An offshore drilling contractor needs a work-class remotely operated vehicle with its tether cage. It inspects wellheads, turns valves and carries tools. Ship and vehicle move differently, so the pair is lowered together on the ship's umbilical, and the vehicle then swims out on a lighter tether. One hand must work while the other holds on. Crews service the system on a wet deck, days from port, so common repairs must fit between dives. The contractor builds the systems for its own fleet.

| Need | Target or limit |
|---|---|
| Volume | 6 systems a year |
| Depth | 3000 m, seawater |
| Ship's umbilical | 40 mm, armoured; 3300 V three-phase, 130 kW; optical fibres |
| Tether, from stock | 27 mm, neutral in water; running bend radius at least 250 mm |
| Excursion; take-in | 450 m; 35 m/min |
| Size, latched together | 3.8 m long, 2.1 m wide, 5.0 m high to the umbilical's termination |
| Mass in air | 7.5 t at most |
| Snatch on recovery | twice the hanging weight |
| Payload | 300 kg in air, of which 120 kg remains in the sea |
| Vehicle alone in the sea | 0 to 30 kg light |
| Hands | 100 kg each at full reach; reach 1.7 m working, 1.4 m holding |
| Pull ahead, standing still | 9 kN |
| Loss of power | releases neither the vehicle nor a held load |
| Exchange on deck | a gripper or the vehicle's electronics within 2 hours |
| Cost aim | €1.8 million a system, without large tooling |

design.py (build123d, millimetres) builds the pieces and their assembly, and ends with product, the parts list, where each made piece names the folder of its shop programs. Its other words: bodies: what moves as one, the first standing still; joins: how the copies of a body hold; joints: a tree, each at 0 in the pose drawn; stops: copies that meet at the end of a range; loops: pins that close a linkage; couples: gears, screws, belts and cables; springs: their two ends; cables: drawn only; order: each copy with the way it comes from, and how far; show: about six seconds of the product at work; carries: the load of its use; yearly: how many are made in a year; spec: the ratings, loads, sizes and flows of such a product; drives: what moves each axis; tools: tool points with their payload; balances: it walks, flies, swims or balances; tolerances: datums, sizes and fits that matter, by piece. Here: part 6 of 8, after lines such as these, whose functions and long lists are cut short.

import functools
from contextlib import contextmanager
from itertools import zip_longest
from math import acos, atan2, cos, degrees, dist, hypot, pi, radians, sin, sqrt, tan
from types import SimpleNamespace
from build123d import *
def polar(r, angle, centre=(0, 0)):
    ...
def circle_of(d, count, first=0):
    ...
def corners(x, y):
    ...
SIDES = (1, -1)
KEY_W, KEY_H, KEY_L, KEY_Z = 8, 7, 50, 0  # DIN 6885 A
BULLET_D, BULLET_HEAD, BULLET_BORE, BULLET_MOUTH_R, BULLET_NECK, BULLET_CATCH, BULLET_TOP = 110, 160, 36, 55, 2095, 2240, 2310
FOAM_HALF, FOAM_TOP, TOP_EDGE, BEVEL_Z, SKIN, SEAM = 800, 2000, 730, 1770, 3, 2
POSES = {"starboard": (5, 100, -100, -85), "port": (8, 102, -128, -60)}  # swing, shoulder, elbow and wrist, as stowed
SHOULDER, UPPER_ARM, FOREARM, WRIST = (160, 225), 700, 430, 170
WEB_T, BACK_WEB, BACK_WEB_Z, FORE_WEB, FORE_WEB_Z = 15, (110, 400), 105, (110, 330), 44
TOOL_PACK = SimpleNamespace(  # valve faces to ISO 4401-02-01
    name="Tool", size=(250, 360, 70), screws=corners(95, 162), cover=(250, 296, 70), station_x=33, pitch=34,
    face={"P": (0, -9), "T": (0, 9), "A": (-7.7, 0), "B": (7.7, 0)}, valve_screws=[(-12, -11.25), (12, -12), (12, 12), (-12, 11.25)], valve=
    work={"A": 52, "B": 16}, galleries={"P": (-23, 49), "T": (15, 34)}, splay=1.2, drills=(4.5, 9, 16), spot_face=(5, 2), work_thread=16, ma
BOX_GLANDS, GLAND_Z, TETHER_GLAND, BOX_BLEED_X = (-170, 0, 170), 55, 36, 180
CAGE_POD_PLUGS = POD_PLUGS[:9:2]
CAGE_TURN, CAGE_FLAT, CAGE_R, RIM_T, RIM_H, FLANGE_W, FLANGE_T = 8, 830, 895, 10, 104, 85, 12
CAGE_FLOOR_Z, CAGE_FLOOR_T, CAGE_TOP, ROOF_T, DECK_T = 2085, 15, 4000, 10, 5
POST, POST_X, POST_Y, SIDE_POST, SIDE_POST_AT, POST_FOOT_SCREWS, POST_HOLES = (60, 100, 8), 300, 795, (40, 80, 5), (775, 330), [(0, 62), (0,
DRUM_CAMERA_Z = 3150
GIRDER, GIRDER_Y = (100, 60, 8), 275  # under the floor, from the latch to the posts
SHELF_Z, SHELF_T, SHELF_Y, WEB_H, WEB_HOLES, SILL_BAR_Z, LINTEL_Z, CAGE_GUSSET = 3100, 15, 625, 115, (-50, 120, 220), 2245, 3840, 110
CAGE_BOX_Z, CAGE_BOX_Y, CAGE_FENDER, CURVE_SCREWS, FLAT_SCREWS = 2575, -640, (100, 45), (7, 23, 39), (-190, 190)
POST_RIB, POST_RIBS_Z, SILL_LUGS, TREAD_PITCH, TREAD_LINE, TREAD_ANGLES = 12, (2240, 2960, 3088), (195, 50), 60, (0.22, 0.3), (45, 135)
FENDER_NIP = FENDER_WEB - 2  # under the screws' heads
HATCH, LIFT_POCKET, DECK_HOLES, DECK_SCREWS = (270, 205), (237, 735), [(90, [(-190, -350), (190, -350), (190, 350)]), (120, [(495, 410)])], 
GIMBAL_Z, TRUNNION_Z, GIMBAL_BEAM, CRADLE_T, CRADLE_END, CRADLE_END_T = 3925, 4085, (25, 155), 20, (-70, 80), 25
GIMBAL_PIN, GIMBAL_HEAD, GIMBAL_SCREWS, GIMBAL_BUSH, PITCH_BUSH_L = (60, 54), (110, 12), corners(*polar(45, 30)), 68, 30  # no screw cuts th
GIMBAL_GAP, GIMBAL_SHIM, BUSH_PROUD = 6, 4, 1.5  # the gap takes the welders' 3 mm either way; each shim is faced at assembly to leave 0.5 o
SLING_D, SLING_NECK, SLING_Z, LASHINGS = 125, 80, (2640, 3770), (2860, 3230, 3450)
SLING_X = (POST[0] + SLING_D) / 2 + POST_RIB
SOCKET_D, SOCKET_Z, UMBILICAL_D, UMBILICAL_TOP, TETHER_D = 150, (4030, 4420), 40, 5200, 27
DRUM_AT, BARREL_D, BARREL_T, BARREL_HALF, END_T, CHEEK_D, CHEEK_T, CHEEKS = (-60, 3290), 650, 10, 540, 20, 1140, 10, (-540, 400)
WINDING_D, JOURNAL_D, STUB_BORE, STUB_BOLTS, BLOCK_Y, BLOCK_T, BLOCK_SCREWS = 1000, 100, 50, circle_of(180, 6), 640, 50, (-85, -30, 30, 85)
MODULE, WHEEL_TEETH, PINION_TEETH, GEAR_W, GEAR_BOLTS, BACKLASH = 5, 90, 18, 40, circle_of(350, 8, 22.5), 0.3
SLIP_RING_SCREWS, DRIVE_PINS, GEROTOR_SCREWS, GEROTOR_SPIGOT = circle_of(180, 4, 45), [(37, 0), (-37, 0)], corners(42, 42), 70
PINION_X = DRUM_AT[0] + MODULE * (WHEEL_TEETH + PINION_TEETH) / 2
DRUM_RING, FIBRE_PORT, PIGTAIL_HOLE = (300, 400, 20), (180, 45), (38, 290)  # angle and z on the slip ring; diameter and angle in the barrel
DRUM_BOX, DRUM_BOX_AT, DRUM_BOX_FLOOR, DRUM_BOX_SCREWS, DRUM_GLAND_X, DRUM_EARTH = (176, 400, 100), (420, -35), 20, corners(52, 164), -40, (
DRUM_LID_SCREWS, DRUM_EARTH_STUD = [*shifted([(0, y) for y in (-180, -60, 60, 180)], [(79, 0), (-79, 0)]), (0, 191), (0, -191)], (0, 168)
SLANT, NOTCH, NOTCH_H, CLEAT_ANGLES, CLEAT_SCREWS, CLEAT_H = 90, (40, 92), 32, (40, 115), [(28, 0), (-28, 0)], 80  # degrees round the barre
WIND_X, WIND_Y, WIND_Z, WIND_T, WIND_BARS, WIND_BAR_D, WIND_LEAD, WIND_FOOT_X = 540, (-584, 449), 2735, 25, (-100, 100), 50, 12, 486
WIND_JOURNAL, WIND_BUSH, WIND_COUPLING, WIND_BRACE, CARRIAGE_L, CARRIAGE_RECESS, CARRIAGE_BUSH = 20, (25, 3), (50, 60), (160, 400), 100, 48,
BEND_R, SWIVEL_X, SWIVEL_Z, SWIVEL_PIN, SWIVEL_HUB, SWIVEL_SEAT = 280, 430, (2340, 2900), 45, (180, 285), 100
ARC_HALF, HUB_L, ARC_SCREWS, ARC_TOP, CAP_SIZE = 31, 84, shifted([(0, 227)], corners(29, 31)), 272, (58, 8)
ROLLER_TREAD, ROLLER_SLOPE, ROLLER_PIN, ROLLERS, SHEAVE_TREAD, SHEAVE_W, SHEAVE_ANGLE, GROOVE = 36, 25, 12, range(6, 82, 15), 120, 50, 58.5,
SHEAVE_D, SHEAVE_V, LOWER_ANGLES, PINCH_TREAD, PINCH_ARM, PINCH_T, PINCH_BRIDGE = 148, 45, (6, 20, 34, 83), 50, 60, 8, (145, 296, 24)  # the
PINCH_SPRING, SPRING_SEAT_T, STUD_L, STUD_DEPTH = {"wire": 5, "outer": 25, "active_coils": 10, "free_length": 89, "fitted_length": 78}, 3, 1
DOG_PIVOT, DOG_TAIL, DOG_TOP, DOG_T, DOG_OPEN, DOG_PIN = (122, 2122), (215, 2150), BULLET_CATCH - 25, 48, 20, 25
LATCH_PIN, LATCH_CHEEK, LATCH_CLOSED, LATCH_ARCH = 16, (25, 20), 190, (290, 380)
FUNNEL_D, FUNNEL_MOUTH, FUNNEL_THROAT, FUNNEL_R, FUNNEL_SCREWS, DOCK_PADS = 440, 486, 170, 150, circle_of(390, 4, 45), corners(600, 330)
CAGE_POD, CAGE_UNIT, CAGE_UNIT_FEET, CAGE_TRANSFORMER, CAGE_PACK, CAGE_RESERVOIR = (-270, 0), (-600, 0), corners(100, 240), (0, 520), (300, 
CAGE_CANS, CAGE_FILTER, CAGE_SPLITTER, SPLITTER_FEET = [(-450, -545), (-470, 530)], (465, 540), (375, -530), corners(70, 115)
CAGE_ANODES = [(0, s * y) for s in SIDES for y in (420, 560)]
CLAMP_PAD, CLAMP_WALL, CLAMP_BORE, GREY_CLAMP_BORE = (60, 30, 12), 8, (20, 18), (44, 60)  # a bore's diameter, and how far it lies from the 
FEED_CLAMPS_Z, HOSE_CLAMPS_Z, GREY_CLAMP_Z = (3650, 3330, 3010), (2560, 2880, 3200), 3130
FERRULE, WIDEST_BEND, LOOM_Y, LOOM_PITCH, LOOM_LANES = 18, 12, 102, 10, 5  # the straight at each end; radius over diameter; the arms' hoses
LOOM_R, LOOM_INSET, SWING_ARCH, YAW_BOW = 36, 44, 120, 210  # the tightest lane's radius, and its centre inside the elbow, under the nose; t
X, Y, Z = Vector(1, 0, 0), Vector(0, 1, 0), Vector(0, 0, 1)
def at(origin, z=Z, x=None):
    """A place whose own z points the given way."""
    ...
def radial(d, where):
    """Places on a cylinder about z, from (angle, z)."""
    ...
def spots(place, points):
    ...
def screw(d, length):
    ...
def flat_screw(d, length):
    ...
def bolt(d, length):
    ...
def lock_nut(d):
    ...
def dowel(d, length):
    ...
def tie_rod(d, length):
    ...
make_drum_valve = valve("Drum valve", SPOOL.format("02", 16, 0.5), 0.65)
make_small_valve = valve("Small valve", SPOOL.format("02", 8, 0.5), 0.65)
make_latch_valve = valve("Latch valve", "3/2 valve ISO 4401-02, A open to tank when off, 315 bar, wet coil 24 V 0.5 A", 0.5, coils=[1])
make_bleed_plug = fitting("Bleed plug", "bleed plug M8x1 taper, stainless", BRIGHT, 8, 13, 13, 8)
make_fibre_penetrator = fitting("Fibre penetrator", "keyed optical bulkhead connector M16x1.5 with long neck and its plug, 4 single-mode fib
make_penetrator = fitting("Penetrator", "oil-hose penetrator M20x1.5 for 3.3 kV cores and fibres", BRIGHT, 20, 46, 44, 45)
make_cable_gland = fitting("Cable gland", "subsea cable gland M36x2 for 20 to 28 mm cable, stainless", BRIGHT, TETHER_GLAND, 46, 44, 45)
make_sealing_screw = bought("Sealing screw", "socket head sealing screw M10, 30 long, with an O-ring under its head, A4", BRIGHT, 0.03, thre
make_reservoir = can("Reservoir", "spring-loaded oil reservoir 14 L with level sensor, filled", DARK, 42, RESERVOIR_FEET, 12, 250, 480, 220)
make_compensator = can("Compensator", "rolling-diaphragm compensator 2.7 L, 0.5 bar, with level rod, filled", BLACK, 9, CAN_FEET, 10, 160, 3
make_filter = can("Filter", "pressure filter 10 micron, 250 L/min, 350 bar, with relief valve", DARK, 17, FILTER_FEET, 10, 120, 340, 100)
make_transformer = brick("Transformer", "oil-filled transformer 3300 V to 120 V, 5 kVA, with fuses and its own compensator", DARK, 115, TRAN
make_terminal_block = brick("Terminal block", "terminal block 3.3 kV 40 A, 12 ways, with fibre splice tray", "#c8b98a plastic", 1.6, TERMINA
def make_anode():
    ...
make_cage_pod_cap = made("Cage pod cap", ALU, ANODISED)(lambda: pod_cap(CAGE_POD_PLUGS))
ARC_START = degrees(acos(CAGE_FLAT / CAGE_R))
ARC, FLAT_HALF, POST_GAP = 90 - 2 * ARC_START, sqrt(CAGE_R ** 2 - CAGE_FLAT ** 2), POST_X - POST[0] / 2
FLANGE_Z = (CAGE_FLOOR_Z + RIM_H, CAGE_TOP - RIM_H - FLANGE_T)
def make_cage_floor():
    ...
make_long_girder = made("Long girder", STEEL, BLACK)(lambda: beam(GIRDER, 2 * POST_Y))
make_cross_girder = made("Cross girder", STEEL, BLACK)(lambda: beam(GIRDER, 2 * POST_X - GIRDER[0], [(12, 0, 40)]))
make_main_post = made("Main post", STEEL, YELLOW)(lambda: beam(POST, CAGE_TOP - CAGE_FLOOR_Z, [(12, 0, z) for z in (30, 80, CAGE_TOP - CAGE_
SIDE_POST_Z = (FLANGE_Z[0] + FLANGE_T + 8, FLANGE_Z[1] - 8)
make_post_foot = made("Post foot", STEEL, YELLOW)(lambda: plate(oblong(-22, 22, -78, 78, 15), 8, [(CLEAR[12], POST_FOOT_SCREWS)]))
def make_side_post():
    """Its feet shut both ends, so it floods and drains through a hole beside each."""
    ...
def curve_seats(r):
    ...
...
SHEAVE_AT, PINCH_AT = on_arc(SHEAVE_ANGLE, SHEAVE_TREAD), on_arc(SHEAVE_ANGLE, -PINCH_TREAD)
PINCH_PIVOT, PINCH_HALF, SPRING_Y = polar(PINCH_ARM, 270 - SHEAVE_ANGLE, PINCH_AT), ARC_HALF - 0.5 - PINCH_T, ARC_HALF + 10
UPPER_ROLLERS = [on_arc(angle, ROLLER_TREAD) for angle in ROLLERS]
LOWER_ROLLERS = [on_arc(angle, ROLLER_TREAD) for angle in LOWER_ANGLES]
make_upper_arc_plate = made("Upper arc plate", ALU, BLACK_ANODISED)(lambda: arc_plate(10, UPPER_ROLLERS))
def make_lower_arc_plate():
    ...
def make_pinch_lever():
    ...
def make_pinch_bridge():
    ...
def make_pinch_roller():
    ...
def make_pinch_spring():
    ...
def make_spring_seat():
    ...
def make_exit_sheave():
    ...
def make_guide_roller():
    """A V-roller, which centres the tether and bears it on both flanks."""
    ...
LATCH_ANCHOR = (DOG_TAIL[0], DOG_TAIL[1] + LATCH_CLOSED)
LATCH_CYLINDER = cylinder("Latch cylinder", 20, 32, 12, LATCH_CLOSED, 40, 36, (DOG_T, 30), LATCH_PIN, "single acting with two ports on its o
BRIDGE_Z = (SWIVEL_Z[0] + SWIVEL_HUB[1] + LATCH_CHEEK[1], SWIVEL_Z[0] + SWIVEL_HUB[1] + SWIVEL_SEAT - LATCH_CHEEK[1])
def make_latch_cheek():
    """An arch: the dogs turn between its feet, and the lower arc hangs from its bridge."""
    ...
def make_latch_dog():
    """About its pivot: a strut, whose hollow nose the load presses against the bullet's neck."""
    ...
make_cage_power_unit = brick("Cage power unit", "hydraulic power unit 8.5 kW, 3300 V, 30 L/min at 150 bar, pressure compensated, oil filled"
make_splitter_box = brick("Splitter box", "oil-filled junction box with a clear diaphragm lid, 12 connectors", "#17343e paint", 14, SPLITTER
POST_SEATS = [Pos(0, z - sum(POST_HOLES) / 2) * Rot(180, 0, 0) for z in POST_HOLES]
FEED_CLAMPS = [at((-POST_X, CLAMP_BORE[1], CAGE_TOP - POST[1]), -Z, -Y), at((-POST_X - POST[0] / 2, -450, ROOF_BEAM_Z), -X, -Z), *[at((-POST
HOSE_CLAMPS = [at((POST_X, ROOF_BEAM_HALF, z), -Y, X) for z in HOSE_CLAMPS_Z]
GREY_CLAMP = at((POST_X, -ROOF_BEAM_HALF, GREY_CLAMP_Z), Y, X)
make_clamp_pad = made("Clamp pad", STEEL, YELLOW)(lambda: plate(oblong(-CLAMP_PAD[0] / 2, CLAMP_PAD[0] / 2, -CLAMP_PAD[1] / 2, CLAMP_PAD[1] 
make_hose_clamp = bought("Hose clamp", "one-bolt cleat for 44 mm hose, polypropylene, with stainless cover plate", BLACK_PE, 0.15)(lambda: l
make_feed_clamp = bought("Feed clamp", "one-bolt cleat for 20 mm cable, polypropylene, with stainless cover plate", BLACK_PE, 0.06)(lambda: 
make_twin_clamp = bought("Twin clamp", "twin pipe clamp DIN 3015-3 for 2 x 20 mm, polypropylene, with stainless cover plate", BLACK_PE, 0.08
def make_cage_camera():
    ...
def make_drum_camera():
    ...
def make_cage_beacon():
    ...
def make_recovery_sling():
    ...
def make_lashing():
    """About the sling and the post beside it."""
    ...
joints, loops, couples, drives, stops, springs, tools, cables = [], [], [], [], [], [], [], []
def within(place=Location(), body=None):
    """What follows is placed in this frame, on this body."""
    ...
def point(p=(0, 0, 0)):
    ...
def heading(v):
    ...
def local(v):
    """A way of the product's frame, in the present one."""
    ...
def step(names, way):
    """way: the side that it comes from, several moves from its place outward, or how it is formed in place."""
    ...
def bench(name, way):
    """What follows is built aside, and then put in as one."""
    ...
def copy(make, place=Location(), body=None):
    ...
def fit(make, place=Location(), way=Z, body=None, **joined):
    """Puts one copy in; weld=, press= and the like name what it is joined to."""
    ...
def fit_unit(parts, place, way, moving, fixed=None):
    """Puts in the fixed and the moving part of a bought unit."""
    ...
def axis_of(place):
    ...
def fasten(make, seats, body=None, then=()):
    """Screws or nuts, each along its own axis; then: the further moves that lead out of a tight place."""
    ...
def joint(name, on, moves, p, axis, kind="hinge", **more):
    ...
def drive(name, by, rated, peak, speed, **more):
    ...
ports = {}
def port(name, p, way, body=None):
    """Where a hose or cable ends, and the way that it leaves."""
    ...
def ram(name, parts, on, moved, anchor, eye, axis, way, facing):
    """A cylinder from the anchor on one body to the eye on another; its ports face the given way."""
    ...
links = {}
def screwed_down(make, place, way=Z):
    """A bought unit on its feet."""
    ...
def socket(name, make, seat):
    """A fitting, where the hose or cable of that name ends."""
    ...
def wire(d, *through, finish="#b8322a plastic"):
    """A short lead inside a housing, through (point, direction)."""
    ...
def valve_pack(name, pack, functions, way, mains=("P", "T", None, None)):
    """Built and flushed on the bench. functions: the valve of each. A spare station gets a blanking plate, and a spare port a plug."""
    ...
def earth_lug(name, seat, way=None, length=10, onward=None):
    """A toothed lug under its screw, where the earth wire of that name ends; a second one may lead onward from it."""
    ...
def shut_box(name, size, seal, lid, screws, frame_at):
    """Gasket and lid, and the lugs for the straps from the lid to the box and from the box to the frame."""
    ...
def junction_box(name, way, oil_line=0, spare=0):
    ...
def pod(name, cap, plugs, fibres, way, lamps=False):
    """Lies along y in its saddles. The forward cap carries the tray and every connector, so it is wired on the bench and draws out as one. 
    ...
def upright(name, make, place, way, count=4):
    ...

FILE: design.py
def cage_frame():
    """MAG-welded from the floor up."""
    floor = fit(make_cage_floor, Pos(0, 0, CAGE_FLOOR_Z - CAGE_FLOOR_T))
    posts = {(x > 0, y > 0): fit(make_main_post, Pos(x, y, CAGE_FLOOR_Z), weld=floor) for x, y in corners(POST_X, POST_Y)}
    under = CAGE_FLOOR_Z - CAGE_FLOOR_T - GIRDER[1] / 2
    girders = [fit(make_long_girder, at((s * POST_X, -POST_Y, under), Y), -Z, weld=floor) for s in SIDES]
    for s in SIDES:
        fit(make_cross_girder, at((GIRDER[0] / 2 - POST_X, s * GIRDER_Y, under), X), -Z, weld=[floor, *girders])
    arches = [fit(make_latch_cheek, at((s * LATCH_CHEEK[0], 0, 0), X * s, Y * s), weld=floor) for s in SIDES]
    for z in (BRIDGE_Z[0] - LATCH_CHEEK[1], BRIDGE_Z[1]):
        fit(make_swivel_plate, Pos(0, 0, z), X * 120, weld=arches)
    fit(make_box_carrier, at((0, CAGE_BOX_Y + 12, CAGE_BOX_Z), -Y, X), weld=floor)
    beams = [fit(make_roof_beam, at((s * POST_X, -ROOF_BEAM_HALF, ROOF_BEAM_Z), Y, Z), weld=[posts[s > 0, True], posts[s > 0, False]]) for s in SIDES]
    bearers = [fit(make_gimbal_beam, at((0, s * HATCH[1], GIMBAL_Z), Y * s, -X * s), weld=beams) for s in SIDES]
    for seat, host in zip([GREY_CLAMP, *FEED_CLAMPS, *HOSE_CLAMPS], [posts[True, False], beams[1], beams[1]] + [posts[False, False]] * len(FEED_CLAMPS_Z) + [posts[True, True]] * len(HOSE_CLAMPS_Z)):
        fit(make_clamp_pad, seat, axis_of(seat), weld=host)
    roof = fit(make_cage_roof, Pos(0, 0, CAGE_TOP), weld=[*posts.values(), *beams, *bearers])
    for s in SIDES:
        pair, out, web_y = [posts[True, s > 0], posts[False, s > 0]], Y * s, POST_Y - 30

        def across(y, z):
            return at((0, s * y + 5, z), -Y, X)

        shelf = fit(make_bearing_shelf, Pos(0, 0, SHELF_Z) * (Pos(0, 0, -SHELF_T) if s > 0 else Rot(180, 0, 0)), out, weld=pair)
        web = fit(make_shelf_web, across(web_y + 20, SHELF_Z - SHELF_T - WEB_H), out, weld=[shelf, *pair])
        fit(make_ledge, Pos(0, s * POST_Y, SHELF_Z - SHELF_T - WEB_H - 10), out, weld=[web, *pair])
        sill = fit(make_sill_bar, at((-POST_GAP, s * POST_Y, SILL_BAR_Z), X, Y), out, weld=pair)
        lintel = fit(make_lintel_web, across(web_y, LINTEL_Z), out, weld=[roof, *pair])
        ledge = fit(make_ledge, Pos(0, s * POST_Y, LINTEL_Z - 10), out, weld=[lintel, *pair])
        for x in (-135, 0, 135):
            fit(make_lintel_rib, at((x - 4 * s, s * (web_y + 5), LINTEL_Z), X * s, Y * s), out, weld=[lintel, ledge])
        for k, post in zip(SIDES, pair):
            fit(make_cage_gusset, at((k * POST_GAP, s * POST_Y - 5 * k, LINTEL_Z - 10), Y * k, -X * k), -Z, weld=[post, ledge])
        for k, post in zip(SIDES, pair) if s < 0 else ():  # on the fore face only
            fit(make_shelf_lug, at((k * POST_GAP, s * (POST_Y + 30) - 5 * k, SHELF_Z), Y * k, -X * k), out, weld=[post, shelf])
            for make, x in zip((make_sill_block, make_sill_lug), SILL_LUGS):
                fit(make, at((k * x, s * (POST_Y + 30), SILL_BAR_Z - SIDE_POST[0] / 2), -out, -X * s), out, weld=sill)
            for z in POST_RIBS_Z:
                fit(make_post_rib, Pos(k * (POST_X + POST[0] / 2), s * POST_Y, z) * Rot(0, 0, 90 - 90 * k), X * k, weld=post)
    flanges = []
    for z, flange_z, skin, way in ((CAGE_FLOOR_Z, FLANGE_Z[0], floor, Z), (CAGE_TOP - RIM_H, FLANGE_Z[1], roof, -Z)):
        for s in SIDES:
            with within(Rot(0, 0, 90 - 90 * s)):
                fit(make_end_rim, at((0, RIM_T - CAGE_FLAT, z), -Y, X), -Y, weld=skin)
                rims = [fit(make_side_rim, at((CAGE_FLAT - RIM_T, 0, z), X), X, weld=skin)]
                rims += [fit(make_corner_rim, Pos(0, 0, z) * Rot(0, 0, a + ARC_START), X, weld=skin) for a in (0, -90)]
                flanges.append(fit(make_rim_flange, Pos(0, 0, flange_z), [way * 5, X * 600], weld=rims))
                for k in SIDES * (way.Z < 0):
                    fit(make_cage_gusset, at((POST_X + POST[0] / 2, k * (POST_Y - 25) + 5, flange_z), -Y, X), -Z, weld=[flanges[-1], posts[s > 0, s * k > 0]])
    for k, flange in zip(SIDES, flanges):
        fit(make_post_toe, at((k * (POST_X + POST[0] / 2), 15 - POST_Y + 5 * k, FLANGE_Z[0] + FLANGE_T), -Y * k, X * k), X * k, weld=[flange, posts[k > 0, False]])
    for s, make, y, under in zip(SIDES, (make_fore_wind_stand, make_aft_wind_stand), WIND_Y, ([floor, flanges[0]], [floor])):
        stand = fit(make, at((0, y + WIND_T * (s < 0), WIND_Z), -Y, X), [Z * 130, X * 500], weld=under)
        fit(make_wind_brace, at((WIND_FOOT_X + 6 - 6 * s, y, CAGE_FLOOR_Z), X * s, Y * s), [Z * 130, X * 500], weld=[floor, stand])


def gerotor(name, parts, moves, turned=Location()):
    """A gerotor motor on the face z = 0."""
    motor = [copy(parts[0]), copy(parts[1], turned, moves)]
    step(motor, -Z * 90)
    fasten(screw(8, 30), spots(at((0, 0, -14), -Z), GEROTOR_SCREWS))
    for line, x in zip("AB", (-15, 15)):
        port(f"{name} motor {line}", (x, 58, parts[0].back + 20), Y)
    port(f"{name} motor sensor", (0, 58, parts[0].back + 50), Y)
    return motor


def keyed(make, place, body, way):
    """A wheel on a gerotor's shaft, under an end washer."""
    name = fit(make, place * Pos(0, 0, GEROTOR_SHOULDER), way, body)
    fit(make_end_washer, place * Pos(0, 0, GEROTOR_SHOULDER + KEY_L), way, body)
    fit(screw(10, 25), place * Pos(0, 0, GEROTOR_SHOULDER + KEY_L + 5), way, body)
    return name


def latch():
    """Fitted round the vehicle's bullet, which is its gauge."""
    out, half, cheeks = [Z * 850, -X * 1000], sum(LATCH_CHEEK), ["Latch cheek-1", "Latch cheek-2"]
    for s, end in zip(SIDES, ("aft", "fore")):
        with within(Rot(0, 0, 90 - 90 * s)):
            dog, pivot, eye, anchor = f"{end} dog", Vector(0, *DOG_PIVOT), Vector(0, *DOG_TAIL), Vector(0, *LATCH_ANCHOR)
            strut = fit(make_latch_dog, at(pivot - X * DOG_T / 2, X), [Y * 340, *out], dog)
            fit(dowel(DOG_PIN, 2 * half), at(pivot + X * half, -X), [-X * 100, *out], press=cheeks)
            unit = ram(f"{end} latch cylinder", LATCH_CYLINDER, "cage", dog, anchor, eye, X, [Y * 200, *out], Y)
            fit(dowel(LATCH_PIN, 2 * half), at(anchor + X * half, -X), [-X * 100, *out], press=cheeks)
            fit(dowel(LATCH_PIN, 30), at(eye + X * 15, -X), [-X * 100, *out], dog, press=strut)
            port(f"{end} latch switches", anchor + Vector(0, LATCH_CYLINDER[0].d / 2, -50), Y, f"{end} latch cylinder barrel")
            joint(f"{end} latch", "cage", dog, pivot, -X, range=[0, DOG_OPEN])
            drive(f"{end} latch", unit, 350, 400, 20)  # a third of what would lift the hanging vehicle


def pinch(arc, sides):
    """A welded rocker carries the pinch roller. Two springs press it down, and the nuts on their studs set the force."""
    (x, z, _), rocker, roller = PINCH_BRIDGE, "pinch rocker", "pinch roller"
    pivot, axle, top = Vector(PINCH_PIVOT[0], 0, PINCH_PIVOT[1]), Vector(PINCH_AT[0], 0, PINCH_AT[1]), z + PINCH_T + PINCH_SPRING["fitted_length"]
    with within(body=rocker), bench(rocker, Z * 120):
        bridge = fit(make_pinch_bridge, Pos(x, 0, z))
        levers = [fit(make_pinch_lever, at((0, y, 0), -Y, X), -Z, weld=bridge) for y in (PINCH_HALF + PINCH_T, -PINCH_HALF)]
        fit(make_pinch_roller, at(axle + Y * (PINCH_HALF - 0.5), -Y), -Z * 90, roller)
        fit(dowel(ROLLER_PIN, 60), at(axle + Y * 30, -Y), -Y, press=levers)
    fit(dowel(ROLLER_PIN, 100), at(pivot + Y * 50, -Y), -Y, press=sides)
    for y in (SPRING_Y, -SPRING_Y):
        fit(tie_rod(8, STUD_L), Pos(x, y, ARC_TOP + STUD_L - STUD_DEPTH))
        spring = fit(make_pinch_spring, Pos(x, y, z + PINCH_T), Z * 110)
        fit(make_spring_seat, Pos(x, y, top))
        fit(lock_nut(8), Pos(x, y, top + SPRING_SEAT_T))
        springs.append({"copy": spring, "from": [rocker, point((x, y, z + PINCH_T))], "to": [arc, point((x, y, top))]})
    joint(rocker, arc, rocker, pivot, -Y, range=[-2, 2], holds_by="load")  # it rides on the tether, 2 mm either way
    joint(roller, rocker, roller, axle, -Y)


def roller_arc(name, on, make, t, rollers, way, driven=False):
    """About its swivel: z runs from where the tether leaves the upright toward the hub, and x toward the other arc."""
    half = ARC_HALF + t
    with within(body=name), bench(name, way):
        sides = [fit(make, at((0, half, 0), -Y, X))]
        fit(make_swivel_hub, way=-Y)
        if driven:
            with within(at((SHEAVE_AT[0], half, SHEAVE_AT[1]), -Y, -X)):
                motor = gerotor("sheave", SMALL_MOTOR, "sheave")
                keyed(make_exit_sheave, Location(), "sheave", Z)
                joint("exit sheave", name, "sheave", (0, 0, 0), Z)
                drive("exit sheave", motor, 90, 100, 800, brake=True)
        for k, (x, z) in enumerate(rollers, 1):
            fit(make_guide_roller, at((x, ARC_HALF - 0.5, z), -Y), -Y, f"{name} roller {k}")
            joint(f"{name} roller {k}", name, f"{name} roller {k}", (x, 0, z), -Y)
        sides.append(fit(make, at((0, -ARC_HALF, 0), -Y, X), -Y))
        for x, z in rollers:
            fit(dowel(ROLLER_PIN, 2 * half - 2), at((x, half - 1, z), -Y), -Y, press=sides)
        for s, fastener in zip(SIDES, (screw(8, 2 * half + 18), lock_nut(8))):
            fasten(fastener, [at((x, s * half, z), Y * s) for x, z in ARC_SCREWS])
        if driven:
            pinch(name, sides)
    for fastener, z in ((make_end_cap, 0), (screw(12, 30), CAP_SIZE[1])):
        fit(fastener, at((0, 0, SWIVEL_HUB[0] - z), -Z), [-Z * 40, -X * 30, -Z * 600])
    joint(name, on, name, (0, 0, sum(SWIVEL_HUB) / 2), local(Z), range=[round(degrees(atan2(y, SWIVEL_X))) for y in WIND_RANGE], holds_by="load")


def spooling():
    """Level wind, roller arcs and exit sheave."""
    fit(make_wind_bush, at((WIND_X, WIND_Y[0], WIND_Z), Y), Y, press="Fore wind stand-1")
    lower, upper, seat = Pos(0, 0, SWIVEL_Z[0]), at((SWIVEL_X, 0, SWIVEL_Z[1]), -Z, -X), Pos(0, 0, SWIVEL_HUB[1] + SWIVEL_SEAT)
    with within(lower):
        fit(make_swivel_pin, seat, [Z * 250, -X * 1000], press=["Swivel plate-1", "Swivel plate-2"])
        roller_arc("lower arc", "cage", make_lower_arc_plate, 20, LOWER_ROLLERS, [-Z * 110, X * 1000], driven=True)
    cage_reservoir()
    with within(body="carriage"), bench("carriage", X * 700):
        with within(at((0, CARRIAGE_L / 2, WIND_Z), -Y, X)):
            carriage = fit(make_carriage)
            for z in WIND_BARS:
                fit(make_carriage_bush, Pos(WIND_X, z, CARRIAGE_L), press=carriage)
                fit(make_carriage_bush, at((WIND_X, z, 0), -Z), -Z, press=carriage)
            lead_nut = fit(make_lead_nut, Pos(WIND_X, 0, CARRIAGE_L))
            fasten(screw(8, 30), spots(Pos(WIND_X, 0, CARRIAGE_L + 10), NUT_SCREWS))
        with within(upper):
            fit(make_swivel_pin, seat, Z * 220, press=carriage)
            roller_arc("upper arc", "carriage", make_upper_arc_plate, 10, UPPER_ROLLERS, -Z * 300)
    for z in WIND_BARS:
        fit(make_guide_bar, at((WIND_X, WIND_Y[0] - WIND_T, WIND_Z + z), Y), Y * 1500)
        for y, s in zip(WIND_Y, (-1, 1)):
            end = at((WIND_X, y + s * WIND_T, WIND_Z + z), Y * s)
            fit(make_end_cap, end, Y * s)
            fasten(screw(12, 30), [end * Pos(0, 0, CAP_SIZE[1])])
    with within(at((WIND_X, WIND_Y[1] + WIND_T, WIND_Z), -Y, -X)):
        lead_screw = fit(make_lead_screw, way=-Z * 1100, body="lead screw")
        motor = gerotor("level wind", SMALL_MOTOR, "lead screw")
        joint("lead screw", "cage", "lead screw", (0, 0, 0), Z)
    joint("level wind", "cage", "carriage", (WIND_X, 0, WIND_Z), Y, "slide", range=WIND_RANGE)
    couples.append({"follows": "lead screw", "drive": "level wind", "ratio": 360 / WIND_LEAD, "between": [lead_screw, lead_nut], "unit": True})
    drive("level wind", motor, 8000, 10000, 12, brake=True)  # its relief valves are set to 65 bar


def drum_box():
    """On the after cheek, where its lid comes off between the posts."""
    for seat in CLEAT_SEATS:
        fit(make_cable_cleat, seat)
        fasten(screw(10, 90), spots(seat * Pos(0, 0, CLEAT_H), CLEAT_SCREWS))
    hole = radial(BARREL_D, [(PIGTAIL_HOLE[1], TAIL_Z)])[0]
    fasten(make_grommet, [hole])
    port("pigtail grommet", (hole * Pos(0, 0, -BARREL_T / 2)).position, -axis_of(hole))
    with within(DRUM_BOX_SEAT):
        floor = Pos(0, 0, DRUM_BOX_FLOOR)
        with bench("drum box", Z * 250):
            fit(make_drum_box)
            for line, make, seat in zip(("tether", "pigtail"), (make_cable_gland, make_penetrator), DRUM_GLANDS):
                socket("drum box " + line, make, seat)
                wire(10, ((seat * Pos(0, 0, -11)).position, -axis_of(seat)), (axis_of(seat) * 115 + Vector(DRUM_GLAND_X, 0, GLAND_Z), -axis_of(seat)))
            fasten(make_bleed_plug, [DRUM_BOX_BLEED])
        for seat in spots(floor, DRUM_BOX_SCREWS):
            fit(make_sealing_screw, seat, Z * 140)
        screwed_down(make_terminal_block, floor, Z * 110)
        earth_lug("drum box earth", floor * Pos(*DRUM_EARTH_STUD) * Rot(0, 0, 90), Z * 110)
        port("drum box earth core", (22, 115, GLAND_Z + 10), Y)
        shut_box("drum box", DRUM_BOX, make_drum_box_gasket, make_drum_box_lid, DRUM_LID_SCREWS, DRUM_EARTH)


def drum():
    axis = at((DRUM_AT[0], 0, DRUM_AT[1]), Y, X)
    with within(axis):
        with bench("drum", [-Y * 3, -X * 1500]):
            with within(body="drum"):
                barrel = fit(make_drum_barrel, Pos(0, 0, -BARREL_HALF))
                for make, z, way in zip((make_drum_cheek, make_aft_drum_cheek), CHEEKS, (-Z, Z * 160)):
                    fit(make, Pos(0, 0, z), way, weld=barrel)
                for s in SIDES:
                    with within(Rot(90 - 90 * s, 0, 0)):
                        fit(make_drum_end, Pos(0, 0, BARREL_HALF), weld=barrel)
                        fit(make_drum_ring, Pos(0, 0, STUB_Z))
                        fit(make_stub_shaft, Pos(0, 0, STUB_Z))
                        fasten(screw(16, 45), spots(Pos(0, 0, STUB_Z + 25), STUB_BOLTS))
                face = STUB_Z + DRUM_RING[2]
                wheel = fit(make_drum_gear, Pos(0, 0, face))
                fasten(screw(12, 80), spots(Pos(0, 0, face + GEAR_W), GEAR_BOLTS))
                fasten(screw(12, 40), spots(at((0, 0, -face), -Z), GEAR_BOLTS))
                drum_box()
                fit(make_tether, Pos(0, 0, CHEEKS[0] + CHEEK_T), "wound")
            for s in SIDES:
                with within(at((0, 0, s * BLOCK_Y), Z * s, -X * s)):
                    with bench(f"pillow block {s}", Z):
                        block_copy = fit(make_pillow_block)
                        fit(make_drum_bush, Rot(180, 0, 0), -Z, press=block_copy)
    fasten(bolt(16, 45), [at((DRUM_AT[0] + x, s * (BLOCK_Y + BLOCK_T / 2), SHELF_Z - SHELF_T), -Z) for s in SIDES for x in BLOCK_SCREWS])
    with within(at((DRUM_AT[0], -BLOCK_Y - BLOCK_T, DRUM_AT[1]), -Y, X)):
        fit(make_slip_ring_housing)
        fasten(screw(8, 30), spots(Pos(0, 0, 10), SLIP_RING_SCREWS))
        fit_unit((make_slip_ring_rotor, make_slip_ring_stator), Location(), Z * 130, "cage", "drum")
        fasten(screw(6, 20), spots(Pos(0, 0, 90), circle_of(130, 4)))
        socket("slip ring fibres", make_fibre_penetrator, FIBRE_SEAT)
        port("slip ring rotor", (0, 0, -30), -Z, "drum")
        for line, a, r, z in (("slip ring", 135, 57, 115), ("slip ring oil", 270, 57, 115)):
            port(line, (*polar(r, a), z), Vector(*polar(1, a)))
    with within(at((PINION_X, MOTOR_BLOCK_Y + 20, DRUM_AT[1]), -Y, X)):
        with bench("drum drive", [-Z * 60, Y * 100, -X * 120, -Z * 400]):
            fit(make_motor_block, Pos(0, 0, 20) * Rot(0, 180, 0))
            in_mesh = Rot(0, 0, 180 / PINION_TEETH)
            motor = gerotor("drum", DRUM_MOTOR, "pinion", in_mesh)
            pinion = keyed(make_pinion, in_mesh, "pinion", Z)
        joint("pinion", "cage", "pinion", (0, 0, 0), -Z)
    fasten(bolt(16, 45), [at((PINION_X + x, MOTOR_BLOCK_Y + MOTOR_BLOCK_T / 2, SHELF_Z - SHELF_T), -Z) for x in (-35, 35)])
    joint("drum", "cage", "drum", axis.position, Y)
    couples.append({"follows": "pinion", "drive": "drum", "ratio": -WHEEL_TEETH / PINION_TEETH, "between": [pinion, wheel]})
    drive("drum", motor, 1500, 1650, 115, brake=True)


def gimbal():
    with bench("gimbal", Z * 200):
        with within(body="cradle"):
            end = fit(make_cradle_end, at((0, CRADLE_Y, GIMBAL_Z), -Y, X))
            cheeks = [fit(make_cradle_cheek, at((s * CRADLE_HALF, 0, GIMBAL_Z), X * s, Y * s), X * s, weld=end) for s in SIDES]
            ends = [end, fit(make_cradle_end, at((0, CRADLE_END_T - CRADLE_Y, GIMBAL_Z), -Y, X), -Y, weld=cheeks)]
            for s, end in zip(SIDES, ends):
                fit(make_roll_bush, at((0, s * CRADLE_Y, GIMBAL_Z), Y * s), Y * s, press=end)
        with within(Pos(0, 0, SOCKET_Z[0]), "socket"):
            with bench("termination", Z * 150):
                fit(make_socket)
                fit(make_umbilical, way=-Z * 1200, glue="Socket-1")  # its armour is splayed and potted in the cone
                for seat in trunnion_seats(PITCH_BUSH_L):
                    fit(make_pitch_bush, seat, axis_of(seat), press="Socket-1")
        for s in SIDES:
            trunnion(at((s * (CRADLE_HALF + CRADLE_T), 0, TRUNNION_Z), X * s), CRADLE_T, "cradle")
    for s in SIDES:
        trunnion(at((0, s * (HATCH[1] + GIMBAL_BEAM[0]), GIMBAL_Z), Y * s, X), GIMBAL_BEAM[0], "cage", [-Z * 300, X * 1100])
    # The gimbal swings freely under the umbilical's pull; its ranges are a seaway's, and have no stops
    joint("gimbal roll", "cage", "cradle", (0, 0, GIMBAL_Z), Y, range=[-20, 20], holds_by="load")
    joint("gimbal pitch", "cradle", "socket", (0, 0, TRUNNION_Z), X, range=[-20, 20], holds_by="load")
    port("umbilical", (0, 0, SOCKET_Z[0]), -Z, "socket")


def trunnion(seat, wall, body, then=()):
    fit(make_gimbal_shim, seat * Pos(0, 0, -wall - GIMBAL_SHIM), Z * 150, body)
    fit(make_gimbal_pin, seat, [axis_of(seat) * 65, *then], body)
    fasten(screw(10, 30), spots(seat * Pos(0, 0, GIMBAL_HEAD[1]), GIMBAL_SCREWS), body, then)


def cage_reservoir():
    """It stands under the guide bars, so its hoses leave from the side."""
    with within(Pos(*CAGE_RESERVOIR, CAGE_FLOOR_Z)):
        screwed_down(make_reservoir, Location(), [Z * 130, Vector(700, -100, 0)])
        for line, seat in zip(("outlet", "return", "relief"), radial(250, [(165, 110), (200, 60), (60, 280)])):
            port("cage reservoir " + line, seat.position, axis_of(seat))


def cage_equipment():
    def floor(p):
        return Pos(*p, CAGE_FLOOR_Z)

    with within(floor(CAGE_POD)):
        pod("cage pod", make_cage_pod_cap, CAGE_POD_PLUGS, 3, [Z * 170, -X * 900])
    with within(floor(CAGE_PACK)):
        valve_pack("cage pack", TOOL_PACK, {"latch": make_latch_valve, "sheave": make_small_valve, "level wind": make_small_valve, "drum": make_drum_valve}, [Z * 130, X * 900])
    upright("cage filter", make_filter, floor(CAGE_FILTER), [Z * 130, Y * 40, Vector(500, 500, 0)])
    screwed_down(make_transformer, floor(CAGE_TRANSFORMER) * Rot(0, 0, 90), [Z * 130, -X * 1300])
    for name, p in zip(("fore", "aft"), CAGE_CANS):
        upright(f"{name} cage compensator", make_compensator, floor(p), [Z * 130, -X * 700])
    for name, make, p, ends in (("cage power unit", make_cage_power_unit, CAGE_UNIT, corners(60, 60)), ("splitter", make_splitter_box, CAGE_SPLITTER, [*corners(60, 60), (0, 60), (-60, 0)])):
        screwed_down(make, floor(p), [Z * 900, X * p[0] * 1.8])
        for k, (x, y) in enumerate(ends):
            port(f"{name} {k + 1}", (p[0] + x, p[1] + y, CAGE_FLOOR_Z + make.height), Z)
    for line, x in (("in", -100), ("out", 100)):
        port("cage transformer " + line, (CAGE_TRANSFORMER[0] + x, CAGE_TRANSFORMER[1], CAGE_FLOOR_Z + 380), Z)
    with within(at((0, CAGE_BOX_Y, CAGE_BOX_Z), -Y, X)):
        junction_box("cage box", Z * 300)

def cage_skin():
    fit(make_drum_guard, Pos(0, CHEEKS[0], 0), [X * 140, -Z * 110, X * 700])
    fasten(screw(8, 12), [at((DRUM_GUARD[0][0] + 3, y, ROOF_BEAM_Z), X) for y in GUARD_SCREWS], then=[X * 40, -Z * 110, X * 700])
    for x, y in corners(*SIDE_POST_AT):
        s = 1 if x > 0 else -1
        with bench(f"side post {x} {y}", X * s * 200):
            post = fit(make_side_post, Pos(x, y, SIDE_POST_Z[0]) * Rot(0, 0, 90 * s))
            for z, way in ((SIDE_POST_Z[0] - 8, -Z), (SIDE_POST_Z[1], Z)):
                fit(make_post_foot, Pos(x, y, z), way, weld=post)
        fasten(screw(12, 20), [*spots(Pos(x, y, SIDE_POST_Z[0]), POST_FOOT_SCREWS), *spots(at((x, y, SIDE_POST_Z[1]), -Z), POST_FOOT_SCREWS)])
    for make, (x, y), way in ((make_cage_camera, SIDE_POST_AT, -X), (make_cage_beacon, (-SIDE_POST_AT[0], -SIDE_POST_AT[1]), -X)):
        seat = at((x - SIDE_POST[0] / 2, y, sum(POST_HOLES) / 2), way, -Y)
        fit(make, seat, [way * 5, -Y * 300, X * x / 2])
        fasten(screw(8, 55), [seat * place * Pos(0, 0, SIDE_POST[0]) for place in POST_SEATS])
    port("cage camera", (SIDE_POST_AT[0] - 90, SIDE_POST_AT[1] - 170, sum(POST_HOLES) / 2 - 135), -Z)
    with within(at((SIDE_POST_AT[0] - SIDE_POST[0] / 2, SIDE_POST_AT[1], DRUM_CAMERA_Z), -X, -Y)):
        fit(make_drum_camera, way=[Z * 5, X * 300, -Z * 400])
        fasten(screw(8, 55), [at((0, 0, -SIDE_POST[0]), -Z)])
        port("drum camera", (-50, 0, 110), -X)
    for z in (CAGE_FLOOR_Z, CAGE_TOP - RIM_H):
        for k in range(4):
            with within(Pos(0, 0, z) * Rot(0, 0, 90 * k)):
                make, half = (make_end_cage_fender, POST_GAP - 2) if k % 2 else (make_side_cage_fender, FLAT_HALF - 1)
                fit(make, at((CAGE_FLAT, -half, RIM_H / 2), Y, X), X)
                fasten(screw(10, 20), [at((CAGE_FLAT + FENDER_NIP, y, RIM_H / 2), X) for y in FLAT_SCREWS])
                with within(Rot(0, 0, ARC_START)):
                    fit(make_curved_fender, way=Vector(*polar(1, ARC / 2)))
                    fasten(screw(10, 20), curve_seats(CAGE_R + FENDER_NIP))
    beside_post = Pos(-POST_X - SLING_X, -POST_Y)
    sling = fit(make_recovery_sling, beside_post * Pos(0, 0, SLING_Z[0]), -Y * 200)
    for z in LASHINGS:
        fit(make_lashing, beside_post * Pos(0, 0, z), "tied", tie=[sling, "Main post-3"])


def line_clamps():
    """Each bore is a port, which points the way that its line runs on."""
    runs = [(make_feed_clamp, CLAMP_BORE, 45, FEED_CLAMPS, [-X, -Y, *[-Z] * len(FEED_CLAMPS_Z)], ["feed"]),
            (make_twin_clamp, CLAMP_BORE, 45, HOSE_CLAMPS, [Z] * len(HOSE_CLAMPS), ["drum A", "drum B"]),
            (make_hose_clamp, GREY_CLAMP_BORE, 70, [GREY_CLAMP], [-Z], ["grey hose"])]
    for make, (d, x), screw_l, seats, ways, lines in runs:
        for k, (seat, way) in enumerate(zip(seats, ways), 1):
            base = seat * Pos(0, 0, CLAMP_PAD[2])
            out = X if seat.position.X > 0 else -X
            fit(make, base, [axis_of(seat) * 5, out * 200, -Z * 130 * (seat.position.Z > LINTEL_Z) + out * 20, out * 500])
            fasten(screw(8, screw_l), [base * Pos(0, 0, d + 2 * CLAMP_WALL)], then=[out * 200, -Z * 130, out * 500] * (seat.position.Z > LINTEL_Z))
            for line, s in zip(lines, SIDES):
                port(f"{line} clamp {k}", (base * Pos(s * x, 0, d / 2 + CLAMP_WALL)).position, way)


def docking_face():
    under = at((0, 0, CAGE_FLOOR_Z - CAGE_FLOOR_T), -Z)
    fit(make_funnel, under, -Z)
    fasten(bolt(12, 60), spots(Pos(0, 0, CAGE_FLOOR_Z), FUNNEL_SCREWS))
    with within(under):
        for p in DOCK_PADS:
            fit(make_docking_pad, Pos(*p))
        for p in CAGE_ANODES:
            fit(make_anode, Pos(*p))


def tether_cage():
    with within(Rot(0, 0, CAGE_TURN), "cage"):
        with bench("cage frame", Z * 400):
            cage_frame()
            docking_face()
            spooling()
        latch()
        cage_equipment()
        gimbal()
        drum()
        line_clamps()
        fit(make_deck, Pos(0, 0, CAGE_TOP + ROOF_T), Z * 1300)
        fasten(flat_screw(6, 12), spots(Pos(0, 0, CAGE_TOP + ROOF_T + DECK_T), DECK_SCREWS))
        cage_skin()
        joint("undock", "vehicle", "cage", (0, 0, FOAM_TOP), Z, "slide", range=[0, 700], after={"fore latch": DOG_OPEN, "aft latch": DOG_OPEN}, holds_by="load")
        stops.append({"joint": "undock", "at": 0, "between": ["Docking pad-1", "Port crown skin-1"]})


# ---- Hoses and cables

def bends(line, widest):
    """The arcs that round a line of (body, point), as (body, point, direction)."""
    runs = [b - a for (_, a), (_, b) in zip(line, line[1:])]
    turns = [0, *[a.get_angle(b) for a, b in zip(runs, runs[1:])], 0]
    shares = [tan(radians(turn / 2)) for turn in turns]
    room = [run.length / max(a + b, 1e-6) for run, a, b in zip(runs, shares, shares[1:])]
    arcs = []
    for k, (body, corner) in enumerate(line[1:-1], 1):
        if turns[k] > 0.5:
            radius, ahead, steps = min(widest, room[k - 1], room[k]), runs[k - 1].normalized(), int(turns[k] // 46) + 1
            inward = ahead.cross(runs[k]).cross(ahead).normalized()
            for a in [radians(turns[k] * n / steps) for n in range(steps + 1)]:
                p = corner + ahead * radius * (sin(a) - shares[k]) + inward * radius * (1 - cos(a))
                arcs += [(body, p, ahead * cos(a) + inward * sin(a))] * (not arcs or (p - arcs[-1][1]).length > 3)
    return arcs


def leg(d, start, way, end):
    """From one port into another, with its corners rounded. way: the straight length out of the start, the corners, and the straight length into the end;
    a name among them is the body that carries the corners after it."""
    (body, first, out), (last_body, last, back) = start, end
    line = [(body, Vector(first) + Vector(out) * FERRULE), (body, Vector(first) + Vector(out) * way[0])]
    for item in way[1:-1]:
        body = item if isinstance(item, str) else body
        line += [] if isinstance(item, str) else [(body, Vector(item))]
    line += [(last_body, Vector(last) + Vector(back) * way[-1]), (last_body, Vector(last) + Vector(back) * FERRULE)]
    return [*bends(line, WIDEST_BEND * d), (last_body, Vector(last), -Vector(back))]


def lay(kind, through):
    cables.append({"d": kind[0], "finish": kind[1], "through": [[body, [round(v, 2) for v in p], [round(v, 4) for v in ahead]] for body, p, ahead in through]})


def cable(kind, *route, before=()):
    """route: a port, and then in turn a way and the next port. It runs straight through the ports between its ends, which are clamps."""
    stations, ways = [ports[name] for name in route[::2]], route[1::2]
    entries = [*[(body, p, -Vector(ahead)) for body, p, ahead in stations[1:-1]], stations[-1]]
    lay(kind, [*before, stations[0], *[p for start, way, end in zip(stations, ways, entries) for p in leg(kind[0], start, way, end)]])


def bight(link, y, turn, lane, inset=LOOM_INSET):
    """The two corners that lead a hose round the outside of a stowed joint, which has turned this link by turn; lane 0 is the innermost."""
    inward, r = 90 if turn > 0 else -90, LOOM_R + LOOM_PITCH * lane
    ends = [polar(r / cos(radians(turn / 4)), -inward - k * turn / 4, polar(inset, inward - turn / 2)) for k in (3, 1)]
    return [(link * Pos(x, y, z)).position for x, z in ends]


def loom(name, line, lane):
    """The way of a hose beside an arm's plates: A on the left, B on the right. It arches behind the turret and passes outside shoulder and elbow,
    so it is long enough for the stretched arm at full swing."""
    (base, turret, upper, fore), (_, lift, bend, _) = links[name], POSES[name]
    y, z = LOOM_Y * (1 if line == "A" else -1), LOOM_PITCH * (lane + 1)
    low = SHOULDER[1] + LOOM_PITCH * (lane - LOOM_LANES)
    return ["vehicle", (base * Pos(-300, y / 2, low + SWING_ARCH)).position, (base * Pos(-170, y / 2, low + SWING_ARCH)).position, f"{name} turret", (turret * Pos(-90, y, low)).position,
            f"{name} upper arm", *bight(upper, y, lift, LOOM_LANES - 1 - lane, LOOM_R), f"{name} forearm", *bight(fore, y, bend, lane), (fore * Pos(280, y, z)).position]


def past_pitch(line, lane, reach=YAW_BOW):
    """On from the starboard loom, round the outside of the wrist's pitch axis, to a corner abreast of its yaw axis."""
    pitch, s = POSES["starboard"][3], 1 if line == "A" else -1
    yoke = links["starboard"][3] * Pos(FOREARM, 0, 0) * Rot(0, -pitch, 0)
    return [*loom("starboard", line, lane), "starboard yoke", *bight(yoke, s * LOOM_Y, pitch, lane, 0), (yoke * Pos(WRIST, s * reach, LOOM_R + LOOM_PITCH * lane)).position]


def along_back(name, lane):
    """On from the bow, down to the shoulder and up the upper arm's back, for the hoses of the elbow's cylinder."""
    upper, y = links[name][2], 14 * (lane - 1.5)
    return [*bow(name, lane), f"{name} upper arm", *[(upper * Pos(x, y, BACK_WEB_Z + 30)).position for x in (40, BACK_WEB[1])]]


def bow(name, lane):
    """The slack behind an arm, for the hoses of its two link cylinders."""
    base, y = links[name][0], 14 * (lane - 1.5)
    return ["vehicle", (base * Pos(-370, y, 600)).position, (base * Pos(-190, y, 600)).position, f"{name} turret", (links[name][1] * Pos(-170, y, 340)).position]


def in_cage(*corner_points):
    return [(Rot(0, 0, CAGE_TURN) * Pos(*p)).position for p in corner_points]


def paid_out():
    """The tether from the drum over both roller arcs, and down into the bullet."""
    drop = SWIVEL_Z[1] - SWIVEL_Z[0]
    lead = BEND_R * SWIVEL_X / (drop + sqrt(drop ** 2 + SWIVEL_X ** 2 - 4 * BEND_R * SWIVEL_X))
    line = list(zip(("cage", "upper arc", "upper arc", "lower arc", "cage"), in_cage(
        (DRUM_AT[0] + (WINDING_D + TETHER_D) / 2, 0, DRUM_AT[1]), (SWIVEL_X, 0, SWIVEL_Z[1]), (SWIVEL_X, 0, SWIVEL_Z[1] - lead), (0, 0, SWIVEL_Z[0] + lead), (0, 0, BULLET_TOP))))
    return [(*line[0], -Z), *bends(line[1:], BEND_R), (*line[-1], -Z)]


def tether_tail():
    """From the first wrap it slants along the barrel through the cheek's notch, and bends at no less than its running radius into the drum box's gland."""
    r, z0, line = (BARREL_D + TETHER_D) / 2, CHEEKS[1] - TETHER_D / 2, []
    for share in [k / 6 for k in range(7)]:
        a, rise = LEAVES_BARREL + SLANT * (1 - share), (TAIL_Z - z0) / 2
        line.append(((*polar(r, a), z0 + rise * (1 - cos(pi * share))), Vector(*polar(r * radians(SLANT), a - 90), rise * pi * sin(pi * share)).normalized()))
    for a in (LEAVES_BARREL, CLEAT_ANGLES[1], sum(CLEAT_ANGLES) / 2, CLEAT_ANGLES[0], 0):
        line.append(((*polar(BEND_R, a, LOOP_AT), TAIL_Z), Vector(*polar(1, a - 90))))
    with within(Rot(0, 0, CAGE_TURN) * at((DRUM_AT[0], 0, DRUM_AT[1]), Y, X)):
        return [*[("drum", point(p), heading(ahead)) for p, ahead in line], ("drum", ports["drum box tether"][1], heading(-Y))]
